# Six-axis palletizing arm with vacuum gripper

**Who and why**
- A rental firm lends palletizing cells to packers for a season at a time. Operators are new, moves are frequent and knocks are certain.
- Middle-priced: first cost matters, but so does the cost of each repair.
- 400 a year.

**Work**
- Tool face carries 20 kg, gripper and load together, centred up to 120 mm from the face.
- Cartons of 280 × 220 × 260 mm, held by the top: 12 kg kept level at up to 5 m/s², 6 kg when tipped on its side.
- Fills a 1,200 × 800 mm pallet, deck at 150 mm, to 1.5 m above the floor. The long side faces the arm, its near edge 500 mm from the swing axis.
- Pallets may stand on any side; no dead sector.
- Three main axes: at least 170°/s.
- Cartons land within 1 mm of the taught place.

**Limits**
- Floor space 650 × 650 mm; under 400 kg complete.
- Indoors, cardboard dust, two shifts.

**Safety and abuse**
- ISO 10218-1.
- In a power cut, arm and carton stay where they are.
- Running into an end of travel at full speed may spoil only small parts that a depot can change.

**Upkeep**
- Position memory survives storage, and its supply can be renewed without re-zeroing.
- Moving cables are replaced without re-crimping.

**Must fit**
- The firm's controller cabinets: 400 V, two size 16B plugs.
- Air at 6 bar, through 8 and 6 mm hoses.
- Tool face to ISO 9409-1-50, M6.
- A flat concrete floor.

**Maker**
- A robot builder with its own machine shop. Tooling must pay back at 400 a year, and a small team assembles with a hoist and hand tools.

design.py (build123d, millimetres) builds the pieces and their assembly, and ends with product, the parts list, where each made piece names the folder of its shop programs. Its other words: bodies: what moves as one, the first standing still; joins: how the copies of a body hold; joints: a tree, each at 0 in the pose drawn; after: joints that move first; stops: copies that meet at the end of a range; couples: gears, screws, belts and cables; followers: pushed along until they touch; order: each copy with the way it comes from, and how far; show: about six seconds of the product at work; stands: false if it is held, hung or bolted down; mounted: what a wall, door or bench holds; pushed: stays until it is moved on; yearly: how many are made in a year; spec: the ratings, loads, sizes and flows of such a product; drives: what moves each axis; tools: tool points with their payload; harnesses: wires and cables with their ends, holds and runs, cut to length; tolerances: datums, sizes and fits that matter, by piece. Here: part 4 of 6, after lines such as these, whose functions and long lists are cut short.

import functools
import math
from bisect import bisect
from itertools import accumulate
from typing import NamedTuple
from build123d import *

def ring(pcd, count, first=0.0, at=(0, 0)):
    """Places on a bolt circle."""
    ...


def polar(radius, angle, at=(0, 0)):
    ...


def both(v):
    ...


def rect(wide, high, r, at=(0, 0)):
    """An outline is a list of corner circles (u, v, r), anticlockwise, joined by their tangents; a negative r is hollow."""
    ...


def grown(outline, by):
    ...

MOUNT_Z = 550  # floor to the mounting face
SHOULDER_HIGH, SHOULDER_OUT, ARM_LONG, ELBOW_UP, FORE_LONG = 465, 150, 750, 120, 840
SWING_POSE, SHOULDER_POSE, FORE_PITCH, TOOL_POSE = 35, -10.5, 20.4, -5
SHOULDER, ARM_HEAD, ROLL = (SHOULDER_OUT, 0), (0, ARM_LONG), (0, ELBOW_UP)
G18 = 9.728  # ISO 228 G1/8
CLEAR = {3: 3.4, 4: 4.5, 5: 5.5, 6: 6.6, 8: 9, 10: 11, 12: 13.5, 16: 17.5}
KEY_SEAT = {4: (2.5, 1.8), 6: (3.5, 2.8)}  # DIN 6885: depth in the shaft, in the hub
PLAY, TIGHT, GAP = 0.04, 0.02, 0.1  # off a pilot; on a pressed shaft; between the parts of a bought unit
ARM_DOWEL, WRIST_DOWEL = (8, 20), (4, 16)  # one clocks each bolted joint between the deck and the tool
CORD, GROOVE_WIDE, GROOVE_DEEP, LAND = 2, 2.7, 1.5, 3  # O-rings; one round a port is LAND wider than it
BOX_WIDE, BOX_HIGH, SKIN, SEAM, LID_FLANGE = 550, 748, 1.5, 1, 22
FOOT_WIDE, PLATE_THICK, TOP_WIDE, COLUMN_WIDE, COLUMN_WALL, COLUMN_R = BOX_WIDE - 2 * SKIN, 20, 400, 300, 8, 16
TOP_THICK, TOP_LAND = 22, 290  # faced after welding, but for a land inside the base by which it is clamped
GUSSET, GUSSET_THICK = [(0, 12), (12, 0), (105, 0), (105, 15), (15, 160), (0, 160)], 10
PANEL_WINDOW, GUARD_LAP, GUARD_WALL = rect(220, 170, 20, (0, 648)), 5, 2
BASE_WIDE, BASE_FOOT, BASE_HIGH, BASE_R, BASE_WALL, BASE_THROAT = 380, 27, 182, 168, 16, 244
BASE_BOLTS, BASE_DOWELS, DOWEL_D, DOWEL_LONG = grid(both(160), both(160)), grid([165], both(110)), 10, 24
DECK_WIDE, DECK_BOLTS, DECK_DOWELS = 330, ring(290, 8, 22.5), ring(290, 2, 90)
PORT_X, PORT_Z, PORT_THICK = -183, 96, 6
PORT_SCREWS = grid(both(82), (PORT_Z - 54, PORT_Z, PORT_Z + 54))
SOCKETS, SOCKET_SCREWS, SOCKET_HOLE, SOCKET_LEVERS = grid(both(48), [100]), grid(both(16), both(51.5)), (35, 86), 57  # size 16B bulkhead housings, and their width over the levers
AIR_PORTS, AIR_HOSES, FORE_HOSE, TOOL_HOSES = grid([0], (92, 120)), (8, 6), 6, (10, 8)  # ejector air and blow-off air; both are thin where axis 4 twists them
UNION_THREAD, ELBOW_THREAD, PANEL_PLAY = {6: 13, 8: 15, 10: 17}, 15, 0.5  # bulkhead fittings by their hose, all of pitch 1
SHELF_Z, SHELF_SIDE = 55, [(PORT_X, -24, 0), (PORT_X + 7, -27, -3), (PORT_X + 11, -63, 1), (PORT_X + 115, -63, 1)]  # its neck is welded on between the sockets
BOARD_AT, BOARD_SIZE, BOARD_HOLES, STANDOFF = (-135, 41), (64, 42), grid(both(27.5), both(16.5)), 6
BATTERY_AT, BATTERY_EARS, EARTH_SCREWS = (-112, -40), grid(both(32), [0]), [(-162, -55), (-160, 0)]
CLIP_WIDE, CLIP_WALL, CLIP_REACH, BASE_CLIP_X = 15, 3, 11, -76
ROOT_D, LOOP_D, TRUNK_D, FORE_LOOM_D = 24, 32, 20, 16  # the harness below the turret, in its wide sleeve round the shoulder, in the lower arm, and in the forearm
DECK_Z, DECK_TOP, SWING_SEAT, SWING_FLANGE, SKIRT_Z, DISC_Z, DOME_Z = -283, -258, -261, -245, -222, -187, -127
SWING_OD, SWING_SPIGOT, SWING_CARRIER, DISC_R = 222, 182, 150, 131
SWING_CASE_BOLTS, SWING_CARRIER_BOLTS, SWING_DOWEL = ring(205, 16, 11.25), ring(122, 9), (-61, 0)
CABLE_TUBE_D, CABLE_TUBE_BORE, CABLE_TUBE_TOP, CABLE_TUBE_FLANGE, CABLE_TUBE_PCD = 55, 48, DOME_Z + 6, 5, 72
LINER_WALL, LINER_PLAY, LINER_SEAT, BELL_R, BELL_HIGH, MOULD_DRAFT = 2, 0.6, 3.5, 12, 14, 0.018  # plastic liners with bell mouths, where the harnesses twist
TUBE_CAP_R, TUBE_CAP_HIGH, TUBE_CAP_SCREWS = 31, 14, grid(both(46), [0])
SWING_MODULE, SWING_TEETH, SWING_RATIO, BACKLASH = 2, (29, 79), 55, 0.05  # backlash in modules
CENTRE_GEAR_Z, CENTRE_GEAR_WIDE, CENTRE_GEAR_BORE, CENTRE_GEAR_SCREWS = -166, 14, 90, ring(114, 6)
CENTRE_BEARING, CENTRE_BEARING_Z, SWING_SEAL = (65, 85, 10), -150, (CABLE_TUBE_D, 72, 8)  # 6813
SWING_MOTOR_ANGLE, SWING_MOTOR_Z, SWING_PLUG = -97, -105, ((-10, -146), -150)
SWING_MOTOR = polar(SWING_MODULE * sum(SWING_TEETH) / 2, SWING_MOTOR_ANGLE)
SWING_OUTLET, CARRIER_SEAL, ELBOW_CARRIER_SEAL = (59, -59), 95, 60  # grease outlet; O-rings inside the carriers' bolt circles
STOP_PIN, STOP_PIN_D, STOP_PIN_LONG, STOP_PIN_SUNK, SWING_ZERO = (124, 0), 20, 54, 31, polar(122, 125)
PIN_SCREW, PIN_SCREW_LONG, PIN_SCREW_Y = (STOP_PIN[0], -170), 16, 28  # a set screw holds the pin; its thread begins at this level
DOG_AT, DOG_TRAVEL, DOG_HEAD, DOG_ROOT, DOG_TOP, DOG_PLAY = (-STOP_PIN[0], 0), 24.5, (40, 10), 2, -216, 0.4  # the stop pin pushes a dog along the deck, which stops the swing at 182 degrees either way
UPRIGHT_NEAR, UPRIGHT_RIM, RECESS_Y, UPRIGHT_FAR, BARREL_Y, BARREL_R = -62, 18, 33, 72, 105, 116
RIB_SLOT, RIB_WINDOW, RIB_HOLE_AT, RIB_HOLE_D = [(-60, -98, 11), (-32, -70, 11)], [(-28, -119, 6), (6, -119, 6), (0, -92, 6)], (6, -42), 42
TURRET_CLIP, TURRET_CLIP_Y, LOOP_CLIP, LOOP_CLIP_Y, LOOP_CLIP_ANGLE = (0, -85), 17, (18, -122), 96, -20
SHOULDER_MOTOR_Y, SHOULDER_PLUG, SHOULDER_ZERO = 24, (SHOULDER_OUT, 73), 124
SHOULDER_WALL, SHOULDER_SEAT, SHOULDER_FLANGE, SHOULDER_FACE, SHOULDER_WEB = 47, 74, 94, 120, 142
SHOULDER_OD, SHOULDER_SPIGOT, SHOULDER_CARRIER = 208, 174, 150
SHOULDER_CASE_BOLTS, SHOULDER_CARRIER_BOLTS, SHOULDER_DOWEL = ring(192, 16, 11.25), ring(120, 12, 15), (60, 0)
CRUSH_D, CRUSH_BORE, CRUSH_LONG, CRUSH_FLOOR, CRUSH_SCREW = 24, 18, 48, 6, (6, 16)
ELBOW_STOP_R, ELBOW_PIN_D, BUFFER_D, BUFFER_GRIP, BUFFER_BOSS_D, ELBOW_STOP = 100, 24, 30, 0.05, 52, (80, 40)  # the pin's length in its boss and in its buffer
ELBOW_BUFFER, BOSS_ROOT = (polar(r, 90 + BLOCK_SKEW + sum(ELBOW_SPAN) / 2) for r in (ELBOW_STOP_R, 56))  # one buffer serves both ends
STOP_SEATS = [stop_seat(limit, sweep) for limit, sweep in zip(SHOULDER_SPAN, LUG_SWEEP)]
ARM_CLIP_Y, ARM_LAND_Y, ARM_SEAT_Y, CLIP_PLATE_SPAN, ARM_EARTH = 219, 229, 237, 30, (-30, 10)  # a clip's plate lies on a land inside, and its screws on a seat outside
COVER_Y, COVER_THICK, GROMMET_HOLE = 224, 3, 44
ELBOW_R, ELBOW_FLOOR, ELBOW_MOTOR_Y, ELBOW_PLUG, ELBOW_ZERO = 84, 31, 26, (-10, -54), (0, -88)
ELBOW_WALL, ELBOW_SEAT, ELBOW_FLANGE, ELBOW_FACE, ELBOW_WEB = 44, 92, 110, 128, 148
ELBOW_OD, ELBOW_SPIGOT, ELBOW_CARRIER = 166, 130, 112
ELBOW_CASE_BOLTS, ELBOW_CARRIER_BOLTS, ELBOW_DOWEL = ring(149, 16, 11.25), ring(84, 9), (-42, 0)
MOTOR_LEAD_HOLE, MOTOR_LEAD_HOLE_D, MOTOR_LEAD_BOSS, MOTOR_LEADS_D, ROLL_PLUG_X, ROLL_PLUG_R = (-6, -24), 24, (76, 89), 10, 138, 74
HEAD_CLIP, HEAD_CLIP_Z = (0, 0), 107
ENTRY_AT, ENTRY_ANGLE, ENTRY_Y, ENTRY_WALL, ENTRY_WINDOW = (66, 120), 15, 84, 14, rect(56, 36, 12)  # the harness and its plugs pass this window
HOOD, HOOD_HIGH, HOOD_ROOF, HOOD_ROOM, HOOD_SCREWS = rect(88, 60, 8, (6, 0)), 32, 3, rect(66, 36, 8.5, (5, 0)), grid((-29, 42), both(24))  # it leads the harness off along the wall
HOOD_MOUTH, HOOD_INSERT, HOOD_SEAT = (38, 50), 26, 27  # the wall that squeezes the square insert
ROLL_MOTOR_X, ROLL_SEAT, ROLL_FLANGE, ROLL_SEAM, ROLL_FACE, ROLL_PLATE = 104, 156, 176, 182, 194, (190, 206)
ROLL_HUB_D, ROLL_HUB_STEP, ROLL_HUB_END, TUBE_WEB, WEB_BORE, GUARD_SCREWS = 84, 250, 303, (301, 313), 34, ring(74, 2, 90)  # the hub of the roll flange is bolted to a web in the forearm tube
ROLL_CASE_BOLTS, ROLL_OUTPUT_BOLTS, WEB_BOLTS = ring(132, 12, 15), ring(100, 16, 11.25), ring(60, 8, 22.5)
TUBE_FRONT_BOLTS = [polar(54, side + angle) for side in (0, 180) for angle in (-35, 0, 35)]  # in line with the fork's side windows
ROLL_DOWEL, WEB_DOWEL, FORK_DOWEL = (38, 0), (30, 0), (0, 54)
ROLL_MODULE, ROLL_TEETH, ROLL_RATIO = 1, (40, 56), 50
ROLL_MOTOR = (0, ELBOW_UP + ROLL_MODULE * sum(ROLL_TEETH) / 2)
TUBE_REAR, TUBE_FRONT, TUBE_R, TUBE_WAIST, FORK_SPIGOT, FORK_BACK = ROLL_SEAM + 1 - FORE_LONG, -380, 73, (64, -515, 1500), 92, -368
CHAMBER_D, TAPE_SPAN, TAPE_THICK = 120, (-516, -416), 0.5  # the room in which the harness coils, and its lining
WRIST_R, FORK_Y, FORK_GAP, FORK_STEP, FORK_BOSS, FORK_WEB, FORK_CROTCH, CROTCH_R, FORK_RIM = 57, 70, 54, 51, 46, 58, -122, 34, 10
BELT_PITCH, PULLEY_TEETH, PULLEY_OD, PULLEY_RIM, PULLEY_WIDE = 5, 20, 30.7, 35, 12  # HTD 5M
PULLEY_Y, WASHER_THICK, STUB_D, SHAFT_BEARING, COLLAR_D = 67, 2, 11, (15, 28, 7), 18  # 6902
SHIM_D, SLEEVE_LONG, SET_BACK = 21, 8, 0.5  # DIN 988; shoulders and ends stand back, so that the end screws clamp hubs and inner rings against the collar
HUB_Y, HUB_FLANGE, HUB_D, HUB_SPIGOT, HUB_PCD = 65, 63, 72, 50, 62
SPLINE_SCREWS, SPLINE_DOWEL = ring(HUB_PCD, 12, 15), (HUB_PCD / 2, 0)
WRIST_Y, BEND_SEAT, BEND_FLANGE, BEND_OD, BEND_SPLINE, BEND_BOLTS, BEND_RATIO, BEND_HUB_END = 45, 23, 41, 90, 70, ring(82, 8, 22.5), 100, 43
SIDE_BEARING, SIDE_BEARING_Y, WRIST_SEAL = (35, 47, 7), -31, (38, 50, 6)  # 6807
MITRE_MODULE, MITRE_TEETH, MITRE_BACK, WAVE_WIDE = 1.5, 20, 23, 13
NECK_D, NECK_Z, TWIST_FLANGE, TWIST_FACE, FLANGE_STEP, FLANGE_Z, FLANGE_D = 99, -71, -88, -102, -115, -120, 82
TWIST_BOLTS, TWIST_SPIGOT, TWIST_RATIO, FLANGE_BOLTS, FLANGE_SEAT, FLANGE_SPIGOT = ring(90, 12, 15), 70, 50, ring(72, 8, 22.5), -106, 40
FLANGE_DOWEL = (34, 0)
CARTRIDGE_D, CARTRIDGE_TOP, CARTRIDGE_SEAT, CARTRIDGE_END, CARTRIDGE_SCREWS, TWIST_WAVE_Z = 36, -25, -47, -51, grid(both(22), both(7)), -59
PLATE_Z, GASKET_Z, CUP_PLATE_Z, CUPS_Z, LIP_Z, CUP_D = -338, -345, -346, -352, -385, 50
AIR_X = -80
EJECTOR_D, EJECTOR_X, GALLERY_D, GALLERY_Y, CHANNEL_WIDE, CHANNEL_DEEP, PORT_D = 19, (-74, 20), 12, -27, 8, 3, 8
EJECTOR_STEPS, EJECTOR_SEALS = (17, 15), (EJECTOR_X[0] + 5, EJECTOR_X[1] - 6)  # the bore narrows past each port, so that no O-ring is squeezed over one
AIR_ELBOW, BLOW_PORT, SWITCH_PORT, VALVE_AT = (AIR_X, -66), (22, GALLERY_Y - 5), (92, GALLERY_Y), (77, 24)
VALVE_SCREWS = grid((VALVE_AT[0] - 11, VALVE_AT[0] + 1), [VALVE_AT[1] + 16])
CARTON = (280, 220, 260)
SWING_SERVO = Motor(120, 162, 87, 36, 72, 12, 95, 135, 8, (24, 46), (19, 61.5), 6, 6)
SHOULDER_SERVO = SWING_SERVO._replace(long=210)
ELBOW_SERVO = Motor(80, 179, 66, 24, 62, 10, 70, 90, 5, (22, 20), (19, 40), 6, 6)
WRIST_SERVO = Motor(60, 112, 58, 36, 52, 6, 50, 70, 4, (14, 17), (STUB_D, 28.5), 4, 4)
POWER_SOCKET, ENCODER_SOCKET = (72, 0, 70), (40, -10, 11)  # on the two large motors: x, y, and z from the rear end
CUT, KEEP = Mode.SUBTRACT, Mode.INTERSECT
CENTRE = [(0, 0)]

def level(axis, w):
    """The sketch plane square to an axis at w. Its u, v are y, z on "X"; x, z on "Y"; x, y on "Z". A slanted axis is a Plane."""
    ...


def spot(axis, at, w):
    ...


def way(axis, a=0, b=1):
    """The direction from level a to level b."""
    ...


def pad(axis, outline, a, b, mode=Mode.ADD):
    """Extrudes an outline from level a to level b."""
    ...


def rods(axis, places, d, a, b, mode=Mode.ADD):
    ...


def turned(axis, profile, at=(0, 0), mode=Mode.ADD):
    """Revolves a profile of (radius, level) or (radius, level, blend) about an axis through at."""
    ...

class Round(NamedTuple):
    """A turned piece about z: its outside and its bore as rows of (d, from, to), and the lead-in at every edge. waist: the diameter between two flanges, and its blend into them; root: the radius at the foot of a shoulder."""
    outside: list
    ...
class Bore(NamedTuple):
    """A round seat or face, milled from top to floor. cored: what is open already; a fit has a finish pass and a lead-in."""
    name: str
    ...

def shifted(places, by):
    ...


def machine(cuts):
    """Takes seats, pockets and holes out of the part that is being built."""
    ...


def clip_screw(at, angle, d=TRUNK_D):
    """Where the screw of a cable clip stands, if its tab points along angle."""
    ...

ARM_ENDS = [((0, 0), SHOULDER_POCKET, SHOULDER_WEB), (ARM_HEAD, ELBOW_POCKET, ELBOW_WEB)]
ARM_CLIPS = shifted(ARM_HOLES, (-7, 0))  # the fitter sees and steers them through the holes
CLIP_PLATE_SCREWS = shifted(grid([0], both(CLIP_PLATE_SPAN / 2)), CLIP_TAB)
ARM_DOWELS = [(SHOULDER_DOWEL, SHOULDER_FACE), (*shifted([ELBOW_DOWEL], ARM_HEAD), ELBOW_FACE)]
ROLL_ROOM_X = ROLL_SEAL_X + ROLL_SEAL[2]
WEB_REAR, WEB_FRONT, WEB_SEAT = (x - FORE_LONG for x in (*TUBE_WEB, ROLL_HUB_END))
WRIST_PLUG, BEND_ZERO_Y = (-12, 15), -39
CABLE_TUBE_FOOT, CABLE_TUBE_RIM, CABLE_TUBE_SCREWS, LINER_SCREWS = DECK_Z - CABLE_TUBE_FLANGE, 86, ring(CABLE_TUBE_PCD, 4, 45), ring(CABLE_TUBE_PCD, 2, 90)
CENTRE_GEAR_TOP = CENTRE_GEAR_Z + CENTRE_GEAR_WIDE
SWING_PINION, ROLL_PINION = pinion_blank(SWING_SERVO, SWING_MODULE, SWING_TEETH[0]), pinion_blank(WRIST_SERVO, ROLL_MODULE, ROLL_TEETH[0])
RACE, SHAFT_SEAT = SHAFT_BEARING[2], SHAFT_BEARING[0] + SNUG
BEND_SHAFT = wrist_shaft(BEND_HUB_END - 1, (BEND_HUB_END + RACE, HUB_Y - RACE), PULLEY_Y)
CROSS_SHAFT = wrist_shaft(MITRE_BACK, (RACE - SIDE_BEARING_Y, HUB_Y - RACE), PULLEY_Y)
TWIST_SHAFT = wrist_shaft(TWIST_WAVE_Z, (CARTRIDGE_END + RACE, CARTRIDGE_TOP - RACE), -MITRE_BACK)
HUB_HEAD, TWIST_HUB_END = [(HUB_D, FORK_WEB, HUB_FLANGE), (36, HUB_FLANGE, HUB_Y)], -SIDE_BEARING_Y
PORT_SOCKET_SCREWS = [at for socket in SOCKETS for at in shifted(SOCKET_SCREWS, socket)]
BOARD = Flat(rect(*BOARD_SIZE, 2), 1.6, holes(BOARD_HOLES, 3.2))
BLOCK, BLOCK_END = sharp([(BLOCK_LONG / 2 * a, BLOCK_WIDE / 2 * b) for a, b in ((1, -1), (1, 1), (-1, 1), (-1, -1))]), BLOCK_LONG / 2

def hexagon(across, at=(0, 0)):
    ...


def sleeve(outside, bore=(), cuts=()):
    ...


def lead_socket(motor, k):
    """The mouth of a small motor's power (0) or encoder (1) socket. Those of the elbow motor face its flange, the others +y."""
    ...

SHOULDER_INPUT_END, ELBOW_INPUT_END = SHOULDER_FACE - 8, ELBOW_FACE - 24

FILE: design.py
def make_clip(d):
    """A rubber-lined P-clip on z = 0, round a bundle along y; its tab points along x."""
    middle, screw = (0, d / 2 + CLIP_WALL), clip_screw((0, 0), 0, d)
    with BuildPart() as clip:
        rods("Y", [middle], d + 2 * CLIP_WALL, *both(CLIP_WIDE / 2))
        pad("Z", [(0, CLIP_WIDE / 2, 0), (0, -CLIP_WIDE / 2, 0), (*screw, CLIP_WIDE / 2)], 0, CLIP_WALL)
        rods("Y", [middle], d, *both(CLIP_WIDE), CUT)
        rods("Z", [screw], CLEAR[6], 0, CLIP_WALL, CUT)
    return clip.part


def make_grommet(hole, wall, bore, lap):
    """It is slit, and goes round a harness that lies in its hole already."""
    r, lip = hole / 2, 3
    with BuildPart() as grommet:
        turned("Z", [(r + lap, 0), (r, 0), (r, wall), (r + lap, wall), (r + lap, wall + lip, 2), (bore / 2, wall + lip, 3), (bore / 2, -lip, 3), (r + lap, -lip, 2)])
        pad("Z", rect(hole, 0.5, 0, (r + lap, 0)), -lip, wall + lip, CUT)
    return grommet.part


def make_wear_tape():
    return sleeve([(CHAMBER_D, *TAPE_SPAN)], [(CHAMBER_D - 2 * TAPE_THICK, *TAPE_SPAN)])


def make_edge_guard():
    inside, outside = BOX_WIDE / 2 - SKIN, BOX_WIDE / 2
    with BuildPart() as guard:
        pad("X", PANEL_WINDOW, inside, outside)
        pad("X", grown(PANEL_WINDOW, GUARD_LAP), inside, inside - GUARD_WALL)
        pad("X", grown(PANEL_WINDOW, GUARD_LAP), outside, outside + GUARD_WALL)
        pad("X", grown(PANEL_WINDOW, -GUARD_WALL), inside - GUARD_WALL, outside + GUARD_WALL, CUT)
    return guard.part


def make_entry_insert():
    """A slit rubber block round the harness, which the hood squeezes against the housing."""
    (a, b), half = HOOD_MOUTH, HOOD_INSERT / 2
    with BuildPart() as insert:
        pad("X", rect(HOOD_INSERT, HOOD_INSERT, 0, (0, half)), a - 3, b + 3)
        for x in (a - 3, b):  # lips on both sides of the hood's wall
            pad("X", rect(18, 3, 0, (0, HOOD_INSERT + 1)), x, x + 3)
        rods("X", [(0, half)], TRUNK_D, a - 3, b + 3, CUT)
    return insert.part


def make_screw_plug():
    """DIN 908 G1/8."""
    with BuildPart() as plug:
        add(sleeve([(G18, -8, 0), (14, 0, 3)]))
        pad("Z", hexagon(5), -2, 3, CUT)
    return plug.part


def make_base_socket():
    with BuildPart() as socket:
        pad("Z", rect(43, 113, 4), 0, 4)
        pad("Z", rect(42, 93, 5), 4, 27)
        pad("Z", rect(SOCKET_HOLE[0] - 1, SOCKET_HOLE[1] - 1, 2), -10, 0)
        for end in (-1, 1):  # a locking lever at each end, drawn shut and in one with the housing
            rods("X", [(end * 28, 15), (end * 63, 26)], 8, *both(SOCKET_LEVERS / 2))
            for side in (-1, 1):
                pad("X", [(end * 28, 15, 7), (end * 63, 26, 5), (end * 22, 38, 5)][::end], side * (SOCKET_LEVERS / 2 - 4), side * SOCKET_LEVERS / 2)
        pad("Z", rect(35, 85, 3), 14, 27, CUT)
        rods("Z", SOCKET_SCREWS, CLEAR[4], 0, 4, CUT)
    return socket.part


def make_battery():
    with BuildPart() as pack:
        pad("X", rect(44, 15, 7, (0, 8.5)), -26, 26)
        pad("Z", rect(72, 30, 4), 0, 2)
        rods("Z", BATTERY_EARS, CLEAR[3], 0, 2, CUT)
    return pack.part


def make_panel_nut(thread):
    with BuildPart() as nut:
        pad("Z", hexagon(thread + 4), -4, 0)
        rods("Z", CENTRE, thread, -4, 0, CUT)
    return nut.part


UNION_UP, UNION_DOWN, ELBOW_UNION_UP, ELBOW_UNION_KNEE, USER_PLUG_HIGH = 11, -22, 27, -16, 62


def make_union(thread):
    """A push-in bulkhead union; its hexagon lies on z = 0."""
    with BuildPart() as union:
        turned("Z", Round([(thread - 1, UNION_DOWN, UNION_DOWN + 2), (thread - 3, UNION_DOWN + 2, UNION_DOWN + 4), (thread, UNION_DOWN + 4, UNION_UP - 4),
                           (thread - 3, UNION_UP - 4, UNION_UP - 2), (thread - 1, UNION_UP - 2, UNION_UP)], [], 0).profile())
        pad("Z", hexagon(thread + 4), 0, 4)
        rods("Z", CENTRE, 6, UNION_DOWN, UNION_UP, CUT)
    return union.part


def make_elbow_union():
    with BuildPart() as union:
        turned("Z", Round([(14, ELBOW_UNION_KNEE - 6, -12), (ELBOW_THREAD, -12, ELBOW_UNION_UP - 4), (12, ELBOW_UNION_UP - 4, ELBOW_UNION_UP - 2), (15, ELBOW_UNION_UP - 2, ELBOW_UNION_UP)], [], 0).profile())
        pad("Z", hexagon(17), 0, 14)
        rods("Z", CENTRE, 6, ELBOW_UNION_KNEE - 3, ELBOW_UNION_UP, CUT)
        rods("X", [(0, ELBOW_UNION_KNEE)], 5, -8, 0, CUT)
    return union.part


def make_user_socket():
    return sleeve([(16, -12, 0), (22, 0, 3), (16, 3, 12)])


def make_user_plug():
    with BuildPart() as plug:
        turned("Z", [(8, 3), (11, 3), (11, 18), (10, 18), (10, 30), (7, 50), (8.5, 50), (8.5, 55), (5, 55), (4.5, USER_PLUG_HIGH), (0, USER_PLUG_HIGH), (0, 12), (8, 12)])
    return plug.part


AIR_ELBOW_MOUTH, VALVE_IN, VALVE_OUT, VALVE_LEAD, BLOW_TOP, HAND_VALVE = (20, 0, 19), (-24, 0, 12), (-4, -21, 12), (48, 5, 12), 29, (47, 92)
SWITCH_AXIS, SWITCH_STUB, SWITCH_MOUTHS, SWITCH_BODY = (0, 10), (3, 34), (12, 22), (46, 64)  # along x from the port: a short tube joins elbow and switch
HANK_TIE, HANK_R, HANK_SHRINK, HANK_PITCH, HANK_TURNS, HANK_CABLE = (42, -10, 16.5), 14, 2, 3.2, 2, 3


def make_air_elbow():
    x, _, z = AIR_ELBOW_MOUTH
    with BuildPart() as elbow:
        turned("Z", [(0, -4), (G18 / 2, -4), (G18 / 2, 0), (6.5, 0), (6.5, z + 8, 5), (0, z + 8)])
        pad("Z", hexagon(14), 0, 6)
        turned("X", Round([(12, 0, 6), (16, 6, x - 4), (13, x - 4, x - 2), (17, x - 2, x)], [], 0).profile(), (0, z))
        rods("Z", CENTRE, 6, -4, z + 3, CUT)
        rods("X", [(0, z)], 5.5, 0, x, CUT)
    return elbow.part


def make_solenoid_valve():
    with BuildPart() as valve:
        pad("Z", rect(32, 22, 2), 0, 21)
        pad("Z", rect(22, 14, 2, (-5, 13)), 0, 3)
        rods("X", [VALVE_IN[1:]], 16, VALVE_IN[0], 0)
        rods("Y", [VALVE_OUT[::2]], 16, VALVE_OUT[1], 0)
        rods("X", [VALVE_IN[1:]], 6, VALVE_IN[0], 2, CUT)
        rods("Y", [VALVE_OUT[::2]], 5.5, VALVE_OUT[1], 0, CUT)
        rods("Z", shifted(VALVE_SCREWS, (-VALVE_AT[0], -VALVE_AT[1])), CLEAR[3], 0, 3, CUT)
    return valve.part


def make_valve_coil():
    with BuildPart() as coil:
        pad("X", rect(21, 18, 2, (0, 12)), 16, VALVE_LEAD[0])
    return coil.part


def make_switch_elbow():
    """Its body swivels on the hexagon, by which it is screwed in."""
    (a, _), (mouth, _) = SWITCH_STUB, SWITCH_MOUTHS
    with BuildPart() as elbow:
        turned("Z", [(0, -6), (G18 / 2, -6), (G18 / 2, 0), (5.5, 0), (5.5, SWITCH_AXIS[1] + 6, 4), (0, SWITCH_AXIS[1] + 6)])
        pad("Z", hexagon(13), 0, 4)
        rods("X", [SWITCH_AXIS], 10, 0, mouth)
        rods("Z", CENTRE, 4.5, -6, SWITCH_AXIS[1] + 2.5, CUT)
        rods("X", [SWITCH_AXIS], 4, 0, a, CUT)
        rods("X", [SWITCH_AXIS], 6, a, mouth, CUT)
    return elbow.part


def make_switch_stub():
    return sleeve([(6, *SWITCH_STUB)], [(4, *SWITCH_STUB)])


def make_vacuum_switch():
    with BuildPart() as switch:
        rods("X", [SWITCH_AXIS], 10, SWITCH_MOUTHS[1], SWITCH_BODY[0])
        pad("X", rect(26, 26, 2, (0, 8)), *SWITCH_BODY)
        rods("X", [SWITCH_AXIS], 6, SWITCH_MOUTHS[1], SWITCH_STUB[1], CUT)
    return switch.part


def hank_point(turns):
    """On the coiled cable of the switch: each loop is smaller than the one behind it, and all pass one tie."""
    (x, y, z), r = HANK_TIE, HANK_R - HANK_SHRINK * turns
    u, v = polar(r, 360 * turns, (x - r, z))
    return Vector(u, y - HANK_PITCH * turns, v)


def make_switch_lead():
    """The spare length of the switch's cable, in loose loops beside the switch."""
    with BuildPart() as hank:
        with BuildLine() as path:
            Spline([hank_point(k / 12) for k in range(-9, 12 * HANK_TURNS + 4)])
        with BuildSketch(Plane(path.line @ 0, z_dir=path.line % 0)):
            Circle(HANK_CABLE / 2)
        sweep(path=path.line, is_frenet=True)
    return hank.part


def make_lead_tie():
    """It binds the loops, and its head lies against the switch."""
    (x, y, z), last = HANK_TIE, hank_point(HANK_TURNS).Y
    loops = [(x, y, HANK_CABLE / 2 + GAP), (x, last, HANK_CABLE / 2 + GAP)]
    with BuildPart() as tie:
        pad("Z", grown(loops, 1), z - 1.2, z + 1.2)
        pad("X", rect(4.5, 4.5, 0.5, ((y + last) / 2, z)), x, SWITCH_BODY[0])
        pad("Z", loops, z - 3, z + 3, CUT)
    return tie.part


def make_blow_fitting():
    with BuildPart() as fitting:
        turned("Z", Round([(G18, -6, 0), (14, 0, BLOW_TOP - 4), (11, BLOW_TOP - 4, BLOW_TOP - 2), (14, BLOW_TOP - 2, BLOW_TOP)], [(5, -6, BLOW_TOP - 12), (8, BLOW_TOP - 12, BLOW_TOP)], 0).profile())
        pad("Z", hexagon(14.2), 0, 8)
        rods("Z", CENTRE, 5, 0, 8, CUT)
    return fitting.part


def make_blow_stub():
    return sleeve([(8, BLOW_TOP - 12, HAND_VALVE[0] + 12)], [(5, BLOW_TOP - 12, HAND_VALVE[0] + 12)])


def make_hand_valve():
    a, b = HAND_VALVE
    middle = (a + b) / 2 + 3
    with BuildPart() as valve:
        turned("Z", Round([(13, a, a + 2), (11, a + 2, a + 5), (15, a + 5, b - 5), (11, b - 5, b - 2), (13, b - 2, b)], [], 0).profile())
        rods("X", [(0, middle)], 13, 0, 14)
        pad("X", rect(6, 28, 2.5, (0, middle)), 13, 21)
        rods("Z", CENTRE, 5, a, b, CUT)
        rods("Z", CENTRE, 8, a, a + 12, CUT)
    return valve.part


def make_ejector():
    """Air enters at its tail, by which the end cap keeps it in; it sucks through its waist and blows out ahead."""
    (a, b), tail, (rear, front) = EJECTOR_X, 0.3 - BLOCK_END, (d - 0.2 for d in EJECTOR_STEPS)
    with BuildPart() as ejector:
        add(sleeve([(12, tail, a), (rear, a, a + 10), (12, a + 10, b - 12), (front, b - 12, b)], [(8, tail, a), (3, a, a + 30), (8, a + 30, b)]))
        rods("X", [(0, AIR_X), (0, a + 40), (0, a + 60)], 5, -10, 10, CUT)
        machine([Bore("O-ring groove", "Z", CENTRE, d, z - GROOVE_WIDE / 2, z + GROOVE_WIDE / 2, spigot=d - 2 * GROOVE_DEEP) for d, z in zip(EJECTOR_STEPS, EJECTOR_SEALS)])
    return ejector.part


def make_cup_fitting():
    with BuildPart() as fitting:
        turned("Z", Round([(14, -12, -7), (G18, -7, 5.5)], [], 0).profile())
        pad("Z", hexagon(19), -7, 0)
        rods("Z", CENTRE, 4, -12, 6, CUT)
    return fitting.part


def make_cup_collar():
    return sleeve([(25, -12, -7)], [(14, -12, -7)])


def make_suction_cup():
    lip = LIP_Z - CUPS_Z
    with BuildPart() as cup:
        turned("Z", [(3, -12), (12.5, -12), (13, lip + 10, 7), (CUP_D / 2, lip + 2.5), (CUP_D / 2, lip), (CUP_D / 2 - 4, lip), (9, lip + 7), (3, lip + 8)])
    return cup.part


def make_carton():
    with BuildPart() as carton:
        Box(*CARTON, align=(Align.CENTER, Align.CENTER, Align.MAX))
        fillet(carton.edges(), 3)
    return carton.part


# ---------------------------------------------------------------- where everything goes
STAND = Rot(0, 0, -SWING_POSE)
BASE, SWING = STAND * Pos(0, 0, MOUNT_Z), STAND * Pos(0, 0, MOUNT_Z + SHOULDER_HIGH)
TURRET = Pos(0, 0, MOUNT_Z + SHOULDER_HIGH)
ARM = TURRET * Pos(SHOULDER_OUT, 0, 0) * Rot(0, SHOULDER_POSE, 0)
ELBOW = ARM * Pos(0, 0, ARM_LONG) * Rot(0, FORE_PITCH - SHOULDER_POSE, 0)
FORE = ELBOW * Pos(FORE_LONG, 0, ELBOW_UP)
WRIST = FORE * Rot(0, -FORE_PITCH, 0)
TOOL = WRIST * Rot(0, 0, TOOL_POSE)
MIDDLE = (0, 0)
PLACES, SCREWS, O_RINGS, BEARINGS, MOTORS, CLIPS, PRESSED = {}, {}, {}, {}, {}, {}, []


def on(frame, axis, at=MIDDLE, w=0, up=1, turn=0):
    """A place in a link's frame whose z runs along the axis (up = -1: against it)."""
    return frame * Plane(spot(axis, at, w), x_dir=level(axis, 0).x_dir, z_dir=way(axis) * up).location * Rot(0, 0, turn)


def place(body, piece, *places):
    """Adds copies of a piece to a body, and gives their names."""
    there = PLACES.setdefault(piece, [])
    there += [(body, where) for where in places]
    return [f"{piece}-{k + 1}" for k in range(len(there) - len(places), len(there))]


def copies(piece, shape):
    return [where * shape for _, where in PLACES[piece]]


def names(*pieces, body=None):
    return [f"{piece}-{k + 1}" for piece in pieces for k, (owner, _) in enumerate(PLACES[piece]) if body in (None, owner)]


def screws(body, piece, d, long, frame, axis, places, seat, up=1, standard="ISO4762"):
    SCREWS[piece] = (standard, d, long)
    return place(body, piece, *(on(frame, axis, at, seat, up) for at in places))


def o_ring(body, bore, frame, axis, at, face, inward):
    O_RINGS[f"O-ring {bore}"] = bore
    return place(body, f"O-ring {bore}", on(frame, axis, at, face + inward * GROOVE_DEEP / 2))


def bearing(code, size, inner_body, outer_body, where):
    BEARINGS[code] = size
    return place(inner_body, f"Inner ring {code}", where) + place(outer_body, f"Outer ring {code}", where)


def pressed(copies_put, into):
    PRESSED.extend((copy, into) for copy in copies_put)
    return copies_put


def dowel(body, into, size, frame, axis, at, middle):
    d, long = size
    return pressed(place(body, f"Dowel {d}", on(frame, axis, at, middle - long / 2)), f"{into}-1")


def diamond_pin(body, into, size, frame, axis, at, middle, up):
    """It clocks a joint that a pilot or a round pin centres: its relieved head, which points up, gives along the line to that centre."""
    d, long = size
    return pressed(place(body, f"Diamond pin {d}", on(frame, axis, at, middle - up * long / 2, up, math.degrees(math.atan2(at[1], at[0])))), f"{into}-1")


def earth_screws(body, frame, axis, places, face):
    """Contact washers on bare metal, and then the screws that hold a ring terminal each."""
    return place(body, "Earth washer", *(on(frame, axis, at, face) for at in places)), screws(body, "Earth screw", 6, 8, frame, axis, places, face + WASHER_THICK)


def clip(name, body, where, d=TRUNK_D, screw=("Clip screw", 6, 12)):
    """A clip is closed round the harness, and then screwed down."""
    (copy,) = place(body, "Cable clip" if d == TRUNK_D else f"Cable clip {d}", where)
    CLIPS[name] = (copy, d)
    return [copy], screws(body, *screw, where, "Z", [clip_screw(MIDDLE, 0, d)], CLIP_WALL)


def key(body, shaft, d, wide, z):
    return place(body, f"Key {wide}", shaft * Pos(d / 2 - KEY_SEAT[wide][0], 0, z))


def motor(name, kind, size, body, flange, turn, shaft_turn=0):
    """Places a motor with its key; gives the copies of the unit, the key, and where the shaft lies."""
    MOTORS[name], shaft = flange * Rot(0, 0, turn), flange * Rot(0, 0, shaft_turn)
    unit = [copy for part in ("stator", "brake", "encoder") for copy in place(body, f"{kind} motor {part}", MOTORS[name])] + place(f"{name} rotor", f"{kind} motor rotor", shaft)
    return unit, key(f"{name} rotor", shaft, size.stub[0], size.key, size.key_z()), shaft


def end_screw(body, washer, shaft, z):
    return place(body, washer, shaft * Pos(0, 0, z)), screws(body, "End screw", 4, 8, shaft, "Z", CENTRE, z + WASHER_THICK, standard="ISO7380")


def direction(frame, axis, sign=1):
    return list((frame * Pos(way(axis) * sign)).position - frame.position)


def put(copies_put, frame=None, axis="Z", sign=1, travel=60):
    return {"put": copies_put, **({"from": direction(frame, axis, sign), "travel": travel} if frame else {})}


def opened(copies_put):
    return {"put": copies_put, "in_place": "opened"}


def led(copies_put, frame, moves):
    """For what has no straight way in; the moves lead it from its place outward, in a link's frame."""
    return {"put": copies_put, "path": [list((frame * Pos(move)).position - frame.position) for move in moves]}


def one_by_one(copies_put, places, frame, moves):
    return [led([copy], frame, moves(*at)) for copy, at in zip(copies_put, places)]


def lifted_out(lift, far):
    return lambda u, v: [(0, 0, lift), Vector(u, v).normalized() * far]


def each(steps_put, frame, axis="Z", sign=1, travel=60):
    """Several steps from the same side."""
    return [put(copies_put, frame, axis, sign, travel) for copies_put in steps_put]


def aside(name, group, frame, axis="Z", sign=1, travel=120):
    return [{"group": name, "steps": group}, put([f"@{name}"], frame, axis, sign, travel)]


def pedestal_steps():
    gussets = (on(STAND * Rot(0, 0, 90 * k), "Y", (COLUMN_WIDE / 2, PLATE_THICK), GUSSET_THICK / 2, -1) for k in range(4))
    return [put(place("base", "Pedestal foot", STAND)), put(place("base", "Pedestal column", STAND), STAND), put(place("base", "Gusset", *gussets), STAND, travel=520),
            *each([place("base", "Pedestal top", on(BASE, "Z", w=-TOP_THICK)), place("base", "Base dowel", *(on(BASE, "Z", at, -DOWEL_LONG / 2) for at in BASE_DOWELS)), place("base", "Base", BASE),
                   screws("base", "Base bolt", 16, 45, BASE, "Z", BASE_BOLTS, BASE_FOOT),
                   place("base", "Base dowel", on(BASE, "Z", DECK_DOWELS[0], BASE_HIGH - DOWEL_LONG / 2)) + diamond_pin("base", "Base", (DOWEL_D, DOWEL_LONG), BASE, "Z", DECK_DOWELS[1], BASE_HIGH, 1)], STAND)]


def connector_steps():
    """The arm's harness is made up on the connector plate at the bench, and drawn in through the window of the base."""
    outside, board, ports = PORT_X - PORT_THICK, SHELF_Z + STANDOFF, list(zip(AIR_HOSES, AIR_PORTS))
    group = [put(place("base", "Connector plate", on(BASE, "X", w=outside))), put(place("base", "Shelf", on(BASE, "Z", w=SHELF_Z - PORT_THICK)), BASE, "X"),
             *each([place("base", "Base socket", *(on(BASE, "X", at, outside, -1) for at in SOCKETS)), screws("base", "Socket screw", 4, 8, BASE, "X", PORT_SOCKET_SCREWS, outside - 4, -1),
                    [copy for d, at in ports for copy in place("base", f"Union {d}", on(BASE, "X", at, outside, -1))]], BASE, "X", -1),
             put([copy for d, at in ports for copy in place("base", f"Panel nut {UNION_THREAD[d]}", on(BASE, "X", at, PORT_X, -1))], BASE, "X"),
             *each([place("base", "Board spacer", *(on(BASE, "Z", at, SHELF_Z) for at in shifted(BOARD_HOLES, BOARD_AT))), place("base", "Battery board", on(BASE, "Z", BOARD_AT, board)),
                    screws("base", "Board screw", 3, 12, BASE, "Z", shifted(BOARD_HOLES, BOARD_AT), board + BOARD.thick), place("base", "Battery pack", on(BASE, "Z", BATTERY_AT, SHELF_Z)),
                    screws("base", "Battery screw", 3, 6, BASE, "Z", shifted(BATTERY_EARS, BATTERY_AT), SHELF_Z + 2),
                    *clip("base", "base", on(BASE, "Z", (BASE_CLIP_X, 0), SHELF_Z, turn=90), ROOT_D, ("Shelf clip screw", 6, 10)),
                    *earth_screws("base", BASE, "Z", EARTH_SCREWS, SHELF_Z)], BASE, travel=15)]
    return [*aside("connectors", group, BASE, "X", -1, 150), put(screws("base", "Connector plate screw", 5, 16, BASE, "X", PORT_SCREWS, outside, -1), BASE, "X", -1)]


def motor_plugs(name, size, turn):
    (x, y, z), (ex, ey, ez) = POWER_SOCKET, ENCODER_SOCKET
    plugs = place("turret", "Power plug", on(MOTORS[name], "X", (y, z - size.long), x, turn=turn)) + place("turret", "Encoder plug", on(MOTORS[name], "X", (ey, ez - size.long), ex))
    return put(plugs, MOTORS[name], "X", travel=20)

def swing_steps():
    centre = on(TURRET, "Z", turn=SWING_MOTOR_ANGLE + 180 / SWING_TEETH[1])
    turret = [put(place("turret", "Turret", TURRET)), *each([place("turret", "Swing seal", on(TURRET, "Z", w=DOME_Z - 3 - SWING_SEAL[2])),
                                                             place("turret", "Stop pin", on(TURRET, "Z", STOP_PIN))], TURRET, "Z", -1, 110),
              put(place("turret", "Stop pin screw", on(TURRET, "Y", PIN_SCREW, (STOP_PIN_D - PLAY) / 2 + PIN_SCREW_LONG)), TURRET, "Y", travel=140),
              led(place("turret", "Tube cap", on(TURRET, "Z", w=DOME_Z)), TURRET, [(0, -14.5, 2), (0, 0, 26), (0, -200, 0)]),
              put(screws("turret", "Tube cap screw", 4, 20, TURRET, "Z", TUBE_CAP_SCREWS, DOME_Z + TUBE_CAP_HIGH), TURRET, travel=260)]
    deck = [put(place("base", "Deck", SWING)), *each([o_ring("base", CARRIER_SEAL, SWING, "Z", MIDDLE, SWING_SEAT, -1), diamond_pin("base", "Deck", ARM_DOWEL, SWING, "Z", SWING_DOWEL, SWING_SEAT, 1)], TURRET)]
    swing = [put(place("turret", "Swing reducer case", TURRET) + place("base", "Swing reducer carrier", SWING) + place("swing input", "Swing reducer input", centre)),
             *each([place("swing input", "Centre gear", centre), screws("swing input", "Centre gear screw", 6, 25, centre, "Z", CENTRE_GEAR_SCREWS, CENTRE_GEAR_TOP),
                    bearing(6813, CENTRE_BEARING, "swing input", "turret", on(TURRET, "Z", w=CENTRE_BEARING_Z)), o_ring("turret", SWING_SPIGOT, TURRET, "Z", MIDDLE, SKIRT_Z, 1)], TURRET, travel=90),
             *aside("turret", turret, TURRET),
             put(screws("turret", "Swing case screw", 8, 40, TURRET, "Z", SWING_CASE_BOLTS, SWING_FLANGE, -1), TURRET, "Z", -1), *aside("deck", deck, TURRET, "Z", -1),
             *each([screws("base", "Swing carrier screw", 10, 40, SWING, "Z", SWING_CARRIER_BOLTS, DECK_Z, -1), o_ring("base", CABLE_TUBE_D, SWING, "Z", MIDDLE, DECK_Z, 1), place("base", "Cable tube", SWING),
                    screws("base", "Cable tube screw", 5, 12, SWING, "Z", CABLE_TUBE_SCREWS, CABLE_TUBE_FOOT, -1), place("base", "Tube liner", on(SWING, "Z", w=CABLE_TUBE_FOOT, up=-1)),
                    screws("base", "Liner screw", 4, 8, SWING, "Z", LINER_SCREWS, CABLE_TUBE_FOOT - LINER_SEAT, -1, "ISO7380")], TURRET, "Z", -1, 190)]
    return [put(place("dog", "Swing dog", on(SWING, "Z", DOG_AT)), TURRET), *aside("swing", swing, TURRET),
            *one_by_one(screws("base", "Deck bolt", 12, 45, SWING, "Z", DECK_BOLTS, DECK_TOP), DECK_BOLTS, SWING, lifted_out(47, 300)),
            *each([o_ring("turret", SWING_SERVO.pilot, TURRET, "Z", SWING_MOTOR, SWING_MOTOR_Z, -1), place("turret", "Grease plug", on(TURRET, "Z", SWING_OUTLET, DOME_Z - 2))], TURRET),
            put(place("turret", "Grease plug", on(TURRET, "Y", *SWING_PLUG, -1), on(TURRET, "Y", SHOULDER_PLUG, RECESS_Y + 3, -1)), TURRET, "Y", -1)]


def crush_tube_steps(seat):
    where = on(TURRET, seat)
    tube = place("turret", "Crush tube", where)
    return each([tube, screws("turret", "Crush tube screw", *CRUSH_SCREW, where, "Z", CENTRE, CRUSH_FLOOR), pressed(place("turret", "Shoulder buffer", where * Pos(0, 0, CRUSH_LONG)), *tube)], where)


def shoulder_steps():
    unit, shaft_key, shaft = motor("shoulder", "Shoulder", SHOULDER_SERVO, "turret", on(TURRET, "Y", SHOULDER, SHOULDER_MOTOR_Y), 90)
    axis = on(TURRET, "Y", SHOULDER)
    arm = [put(place("lower arm", "Lower arm", ARM)),
           *each([o_ring("lower arm", CARRIER_SEAL, ARM, "Y", MIDDLE, SHOULDER_FACE, 1) + o_ring("lower arm", ELBOW_CARRIER_SEAL, ARM, "Y", ARM_HEAD, ELBOW_FACE, 1),
                  [copy for at, face in ARM_DOWELS for copy in diamond_pin("lower arm", "Lower arm", ARM_DOWEL, ARM, "Y", at, face, -1)]], ARM, "Y", -1)]
    return [*each([o_ring("turret", SHOULDER_SPIGOT, TURRET, "Y", SHOULDER, SHOULDER_SEAT, -1),
                   place("turret", "Shoulder reducer case", axis) + place("lower arm", "Shoulder reducer carrier", on(ARM, "Y")) + place("shoulder rotor", "Shoulder input gear", axis),
                   screws("turret", "Shoulder case screw", 8, 35, axis, "Z", SHOULDER_CASE_BOLTS, SHOULDER_FLANGE)], TURRET, "Y", travel=80),
            *(step for seat in STOP_SEATS for step in crush_tube_steps(seat)),
            put(o_ring("turret", SHOULDER_SERVO.pilot, TURRET, "Y", SHOULDER, SHOULDER_MOTOR_Y, 1), TURRET, "Y", -1),
            *aside("shoulder drive", [put(unit), put(shaft_key, shaft, "X")], TURRET, "Y", -1),
            put(screws("turret", "Large motor screw", 8, 25, TURRET, "Y", SHOULDER_SERVO.bolts(SHOULDER), SHOULDER_MOTOR_Y - SHOULDER_SERVO.flange, -1), TURRET, "Y", -1, 240),
            put(screws("shoulder rotor", "Shoulder gear screw", 6, 40, axis, "Z", CENTRE, SHOULDER_INPUT_END), TURRET, "Y"), *aside("lower arm", arm, TURRET, "Y"),
            *each([screws("lower arm", "Shoulder carrier screw", 10, 40, ARM, "Y", SHOULDER_CARRIER_BOLTS, SHOULDER_WEB),
                   place("lower arm", "Grease plug", *(on(ARM, "Y", at, web) for at, _, web in ARM_ENDS))], TURRET, "Y", travel=140)]


def elbow_steps():
    unit, shaft_key, shaft = motor("elbow", "Elbow", ELBOW_SERVO, "elbow", on(ELBOW, "Y", w=ELBOW_MOTOR_Y), -90)
    axis = on(ELBOW, "Y")
    elbow = [put(place("elbow", "Elbow housing", ELBOW)),
             put(pressed(place("elbow", "Elbow buffer pin", on(ELBOW, "Y", ELBOW_BUFFER, ELBOW_SEAT - ELBOW_STOP[0])), "Elbow housing-1"), ELBOW, "Y", travel=100),
             *each([pressed(place("elbow", "Elbow buffer", on(ELBOW, "Y", ELBOW_BUFFER, ELBOW_SEAT)), "Elbow buffer pin-1"), o_ring("elbow", ELBOW_SPIGOT, ELBOW, "Y", MIDDLE, ELBOW_SEAT, -1),
                    place("elbow", "Elbow reducer case", axis) + place("lower arm", "Elbow reducer carrier", on(ARM, "Y", ARM_HEAD)) + place("elbow rotor", "Elbow input gear", axis),
                    screws("elbow", "Elbow case screw", 6, 30, axis, "Z", ELBOW_CASE_BOLTS, ELBOW_FLANGE),
                    place("elbow", "Grease plug", on(ELBOW, "Y", (ROLL_PLUG_X, ELBOW_UP), ROLL_PLUG_R))], ELBOW, "Y"),
             put(place("elbow", "Grease plug", on(ELBOW, "Z", (ROLL_PLUG_X, 0), ELBOW_UP - ROLL_PLUG_R, -1)), ELBOW, "Z", -1),
             *each([o_ring("elbow", ELBOW_SERVO.pilot, ELBOW, "Y", MIDDLE, ELBOW_MOTOR_Y, 1), place("elbow", "Grease plug", on(ELBOW, "Y", ELBOW_PLUG, ELBOW_FLOOR + 3, -1))], ELBOW, "Y", -1),
             *aside("elbow drive", [put(unit), put(shaft_key, shaft, "X")], ELBOW, "Y", -1, 160),
             put(screws("elbow", "Elbow motor screw", 5, 20, ELBOW, "Y", ELBOW_SERVO.bolts(), ELBOW_MOTOR_Y - ELBOW_SERVO.flange, -1), ELBOW, "Y", -1, 200),
             put(screws("elbow rotor", "Elbow gear screw", 6, 50, axis, "Z", CENTRE, ELBOW_INPUT_END), ELBOW, "Y", travel=80)]
    return [*aside("elbow", elbow, ELBOW, "Y", -1), put(screws("lower arm", "Elbow carrier screw", 10, 35, ARM, "Y", shifted(ELBOW_CARRIER_BOLTS, ARM_HEAD), ELBOW_WEB), ARM, "Y", travel=130)]


def roll_steps():
    axis, wheel = on(ELBOW, "X", ROLL), on(ELBOW, "X", ROLL, turn=90 + 180 / ROLL_TEETH[1])
    reducer = [put(place("elbow", "Roll flexspline", axis) + place("forearm", "Roll circular spline", axis) + place("roll input", "Roll wave generator", axis)), put(place("roll input", "Roll wheel", wheel), ELBOW, "X", -1)]
    flange = [put(place("forearm", "Roll flange", axis)),
              *(put(dowel("forearm", "Roll flange", WRIST_DOWEL, axis, "Z", at, face), axis, "Z", side) for at, face, side in ((WEB_DOWEL, ROLL_HUB_END, 1), (ROLL_DOWEL, ROLL_FACE, -1)))]
    tube = [put(place("forearm", "Forearm tube", FORE)), put(dowel("forearm", "Forearm tube", ARM_DOWEL, FORE, "X", FORK_DOWEL, TUBE_FRONT), FORE, "X"),
            {"put": place("forearm", "Wear tape", on(FORE, "X")), "in_place": "wound"}]
    return [*each([place("elbow", "Guide tube", axis), pressed(place("elbow", "Roll seal", on(ELBOW, "X", ROLL, ROLL_ROOM_X, -1)), "Elbow housing-1")], ELBOW, "X", travel=110), *aside("roll reducer", reducer, ELBOW, "X"),
            put(screws("elbow", "Roll case screw", 5, 30, axis, "Z", ROLL_CASE_BOLTS, ROLL_FLANGE), ELBOW, "X"), *aside("roll flange", flange, ELBOW, "X"),
            put(screws("forearm", "Roll output screw", 5, 20, axis, "Z", ROLL_OUTPUT_BOLTS, ROLL_PLATE[1]), ELBOW, "X", travel=145), *aside("forearm tube", tube, ELBOW, "X", travel=140),
            *each([screws("forearm", "Tube screw", 8, 30, FORE, "X", WEB_BOLTS, WEB_FRONT),
                   place("forearm", "Web liner", axis * Pos(0, 0, TUBE_WEB[1])), screws("forearm", "Liner screw", 4, 8, axis, "Z", GUARD_SCREWS, TUBE_WEB[1] + LINER_SEAT, standard="ISO7380")], FORE, "X", travel=280),
            put(place("forearm", "Fork", FORE), FORE, "X"),
            *one_by_one(screws("forearm", "Fork screw", 8, 30, FORE, "X", TUBE_FRONT_BOLTS, FORK_BACK), TUBE_FRONT_BOLTS, FORE, lambda y, z: [(32, 0, 0), (0, -y / 2, -z), (80, 0, 0), (0, -150, 0)])]


def arm_clip_steps(name, at, pocket):
    """The clip is shut on its plate where the harness hangs out of a pocket. Both are drawn in with the harness, and screwed fast from outside."""
    where = on(ARM, "Y", at, ARM_CLIP_Y, -1)
    group = [put(place("lower arm", "Clip plate", on(ARM, "Y", at, ARM_CLIP_Y))), *each(clip(name, "lower arm", where), where)]
    return [{"group": name, "steps": group}, led([f"@{name}"], ARM, [(0, -21, 0), (0, 0, pocket[1] - at[1]), (0, 100, 0)]),
            put(screws("lower arm", "Clip plate screw", 6, 16, ARM, "Y", shifted(CLIP_PLATE_SCREWS, at), ARM_SEAT_Y, standard="ISO7380"), ARM, "Y")]


def dressing_steps():
    """Once the harnesses are drawn in, their grommets and clips are shut; then follow the two motors that would bar the way to these, and the plugs."""
    entry = on(ELBOW, "Y", ENTRY_AT, ENTRY_Y, turn=-ENTRY_ANGLE)
    order = [opened(place("turret", "Cap grommet", on(TURRET, "Z", w=DOME_Z + TUBE_CAP_HIGH - COVER_THICK))), opened(place("turret", "Rib grommet", on(TURRET, "Y", RIB_HOLE_AT, RECESS_Y))),
             *each(clip("turret", "turret", on(TURRET, "Y", TURRET_CLIP, TURRET_CLIP_Y, -1), ROOT_D), TURRET, "Y", -1),
             *each(clip("loop", "turret", on(TURRET, "Y", LOOP_CLIP, LOOP_CLIP_Y, turn=-90 - LOOP_CLIP_ANGLE), LOOP_D), TURRET, "Y", travel=80),
             *(step for name, at, (pocket, _, _) in zip(("lower hole", "upper hole"), ARM_CLIPS, ARM_ENDS) for step in arm_clip_steps(name, at, pocket)),
             *each(earth_screws("lower arm", ARM, "Y", [ARM_EARTH], SHOULDER_WEB), ARM, "Y", travel=120),
             *each([place("elbow", "Entry insert", entry), place("elbow", "Entry hood", entry), screws("elbow", "Hood screw", 4, 35, entry, "Z", HOOD_SCREWS, HOOD_SEAT)], entry, travel=160),
             opened(place("elbow", "Motor grommet", on(ELBOW, "Z", MOTOR_LEAD_HOLE, MOTOR_LEAD_BOSS[0]))),
             *each(clip("neck", "elbow", on(ELBOW, "Z", HEAD_CLIP, HEAD_CLIP_Z, turn=90), FORE_LOOM_D), ELBOW, travel=110)]
    unit, shaft_key, shaft = motor("roll", "Wrist", WRIST_SERVO, "elbow", on(ELBOW, "X", ROLL_MOTOR, ROLL_MOTOR_X), 180, -90)
    drive = [put(unit), put(shaft_key, shaft, "X"), *each([place("roll rotor", "Roll pinion", shaft), *end_screw("roll rotor", "End washer", shaft, ROLL_PINION.outside[0][2])], shaft)]
    order += [*aside("roll drive", drive, ELBOW, "X", -1, 200),
              put(screws("elbow", "Roll motor screw", 4, 12, ELBOW, "X", WRIST_SERVO.bolts(ROLL_MOTOR), ROLL_MOTOR_X - WRIST_SERVO.flange, -1), ELBOW, "X", -1, 150)]
    unit, shaft_key, shaft = motor("swing", "Swing", SWING_SERVO, "turret", on(TURRET, "Z", SWING_MOTOR, SWING_MOTOR_Z, -1), 180, -180 - SWING_MOTOR_ANGLE)
    end = SWING_PINION.outside[0][2]
    drive = [put(unit), put(shaft_key, shaft, "X"), *each([place("swing rotor", "Swing pinion", shaft), place("swing rotor", "Pinion washer", shaft * Pos(0, 0, end)),
                                                           screws("swing rotor", "Pinion screw", 6, 16, shaft, "Z", CENTRE, end + 3, standard="ISO7380")], shaft)]
    return [*order, *aside("swing drive", drive, TURRET), put(screws("turret", "Large motor screw", 8, 25, TURRET, "Z", SWING_SERVO.bolts(SWING_MOTOR), SWING_MOTOR_Z + SWING_SERVO.flange), TURRET, travel=240),
            motor_plugs("swing", SWING_SERVO, 90), motor_plugs("shoulder", SHOULDER_SERVO, 0),
            led([copy for k, plug in enumerate(("Small power plug", "Encoder plug")) for copy in place("elbow", plug, MOTORS["elbow"] * Pos(lead_socket(ELBOW_SERVO, k)))], ELBOW, [(0, 10, 0), (0, 0, 19), (0, -140, 0)])]


def spindle(body, piece, shape, shaft, housing, housing_body, seats, sealed=False):
    """A shaft is laid into its housing, through the seal if there is one; a bearing is pressed on from each end, a spacer leads from each inner ring to the hub, and the keys are set."""
    seal = [put(pressed(place(housing_body, "Hub seal", shaft * Pos(0, 0, seats[0] + RACE + 2)), *housing), shaft, "Z", -1)] if sealed else []
    (tip, start), (end, tail) = ((a + SET_BACK * far, b - SET_BACK * (1 - far)) for far, (_, a, b) in enumerate((shape[0].outside[0], shape[0].outside[-1])))
    spacers = [place(body, "Shaft sleeve" if b - a == SLEEVE_LONG else f"Shim {b - a:g}", shaft * Pos(0, 0, a)) for a, b in ((start, seats[0]), (seats[1] + RACE, end))]
    return [put(housing), *seal, put(place(body, piece, shaft), shaft), *(put(bearing(6902, SHAFT_BEARING, body, housing_body, shaft * Pos(0, 0, z)), shaft, "Z", side) for z, side in zip(seats, (-1, 1))),
            *(put(spacer, shaft, "Z", side) for spacer, side in zip(spacers, (-1, 1))),
            put([copy for a, b in ((tip, start), (end, tail)) for copy in key(body, shaft, STUB_D, 4, (a + b) / 2)], shaft, "X")]


def mitre_steps(body, where):
    return each([place(body, "Mitre gear", where), *end_screw(body, "End washer", where * Rot(180, 0, 0), PULLEY_WIDE - MITRE_BACK)], where, "Z", -1)


def wave_steps(name, where):
    """The wave generator is clamped on its shaft, and then goes into its flexspline."""
    return each([place(f"{name} input", f"{name.title()} wave generator", where), *end_screw(f"{name} input", "End washer", where, WAVE_WIDE - GAP)], where, travel=40)


def wrist_steps():
    phase, bend, cross = 180 / MITRE_TEETH, on(FORE, "Y"), on(WRIST, "Y", up=-1)
    twist = [*spindle("twist input", "Twist shaft", TWIST_SHAFT, on(WRIST, "Z", turn=-phase), place("wrist", "Twist cartridge", WRIST), "wrist", (CARTRIDGE_END, CARTRIDGE_TOP - RACE)),
             *mitre_steps("twist input", on(WRIST, "Z", up=-1, turn=phase))]
    flange = [put(place("flange", "Tool flange", TOOL)), put(diamond_pin("flange", "Tool flange", WRIST_DOWEL, TOOL, "Z", FLANGE_DOWEL, TWIST_FACE, 1), TOOL)]
    wrist = [put(place("wrist", "Wrist body", WRIST)), *aside("twist spindle", twist, WRIST, "Z", -1),
             put(screws("wrist", "Cartridge screw", 3, 10, WRIST, "Z", CARTRIDGE_SCREWS, CARTRIDGE_END, -1), WRIST, "Z", -1), *wave_steps("twist", on(WRIST, "Z", w=TWIST_WAVE_Z, up=-1, turn=phase)),
             *each([o_ring("wrist", TWIST_SPIGOT, WRIST, "Z", MIDDLE, NECK_Z, 1),
                    place("wrist", "Twist circular spline", WRIST) + place("flange", "Twist flexspline", TOOL),
                    screws("wrist", "Twist case screw", 4, 25, WRIST, "Z", TWIST_BOLTS, TWIST_FLANGE, -1)], WRIST, "Z", -1),
             *aside("tool flange", flange, WRIST, "Z", -1), put(screws("flange", "Flange screw", 4, 12, TOOL, "Z", FLANGE_BOLTS, FLANGE_SEAT, -1), WRIST, "Z", -1),
             *each([place("wrist", "Bend flexspline", on(WRIST, "Y")) + place("forearm", "Bend circular spline", bend),
                    screws("wrist", "Flexspline screw", 3, 25, WRIST, "Y", BEND_BOLTS, BEND_FLANGE)], WRIST, "Y"),
             *each([bearing(6807, SIDE_BEARING, "forearm", "wrist", on(WRIST, "Y", w=SIDE_BEARING_Y, up=-1)), place("wrist", "Wrist seal", on(WRIST, "Y", w=WRIST_SEAL[2] - WRIST_Y, up=-1))], WRIST, "Y", -1),
             *(put(place("wrist", "Grease plug", on(WRIST, "X", WRIST_PLUG, side * (WRIST_R - 6), side)), WRIST, "X", side) for side in (1, -1))]
    bend_hub = [*spindle("bend input", "Bend shaft", BEND_SHAFT, bend, place("forearm", "Bend hub", bend), "forearm", (BEND_HUB_END, HUB_Y - RACE), True), *wave_steps("bend", on(FORE, "Y", w=BEND_HUB_END - 1, up=-1))]
    twist_hub = [*spindle("cross shaft", "Cross shaft", CROSS_SHAFT, cross, place("forearm", "Twist hub", on(FORE, "Y", up=-1)), "forearm", (TWIST_HUB_END, HUB_Y - RACE), True), *mitre_steps("cross shaft", cross)]
    return [*aside("wrist", wrist, FORE, "X", travel=160), put(dowel("forearm", "Fork", WRIST_DOWEL, FORE, "Y", SPLINE_DOWEL, FORK_BOSS), FORE, "Y"),
            *aside("bend hub", bend_hub, FORE, "Y"), put(screws("forearm", "Spline screw", 3, 25, FORE, "Y", SPLINE_SCREWS, HUB_FLANGE), FORE, "Y"),
            *aside("twist hub", twist_hub, FORE, "Y", -1), put(screws("forearm", "Hub screw", 3, 12, FORE, "Y", ring(HUB_PCD, 6), -HUB_FLANGE, -1), FORE, "Y", -1)]
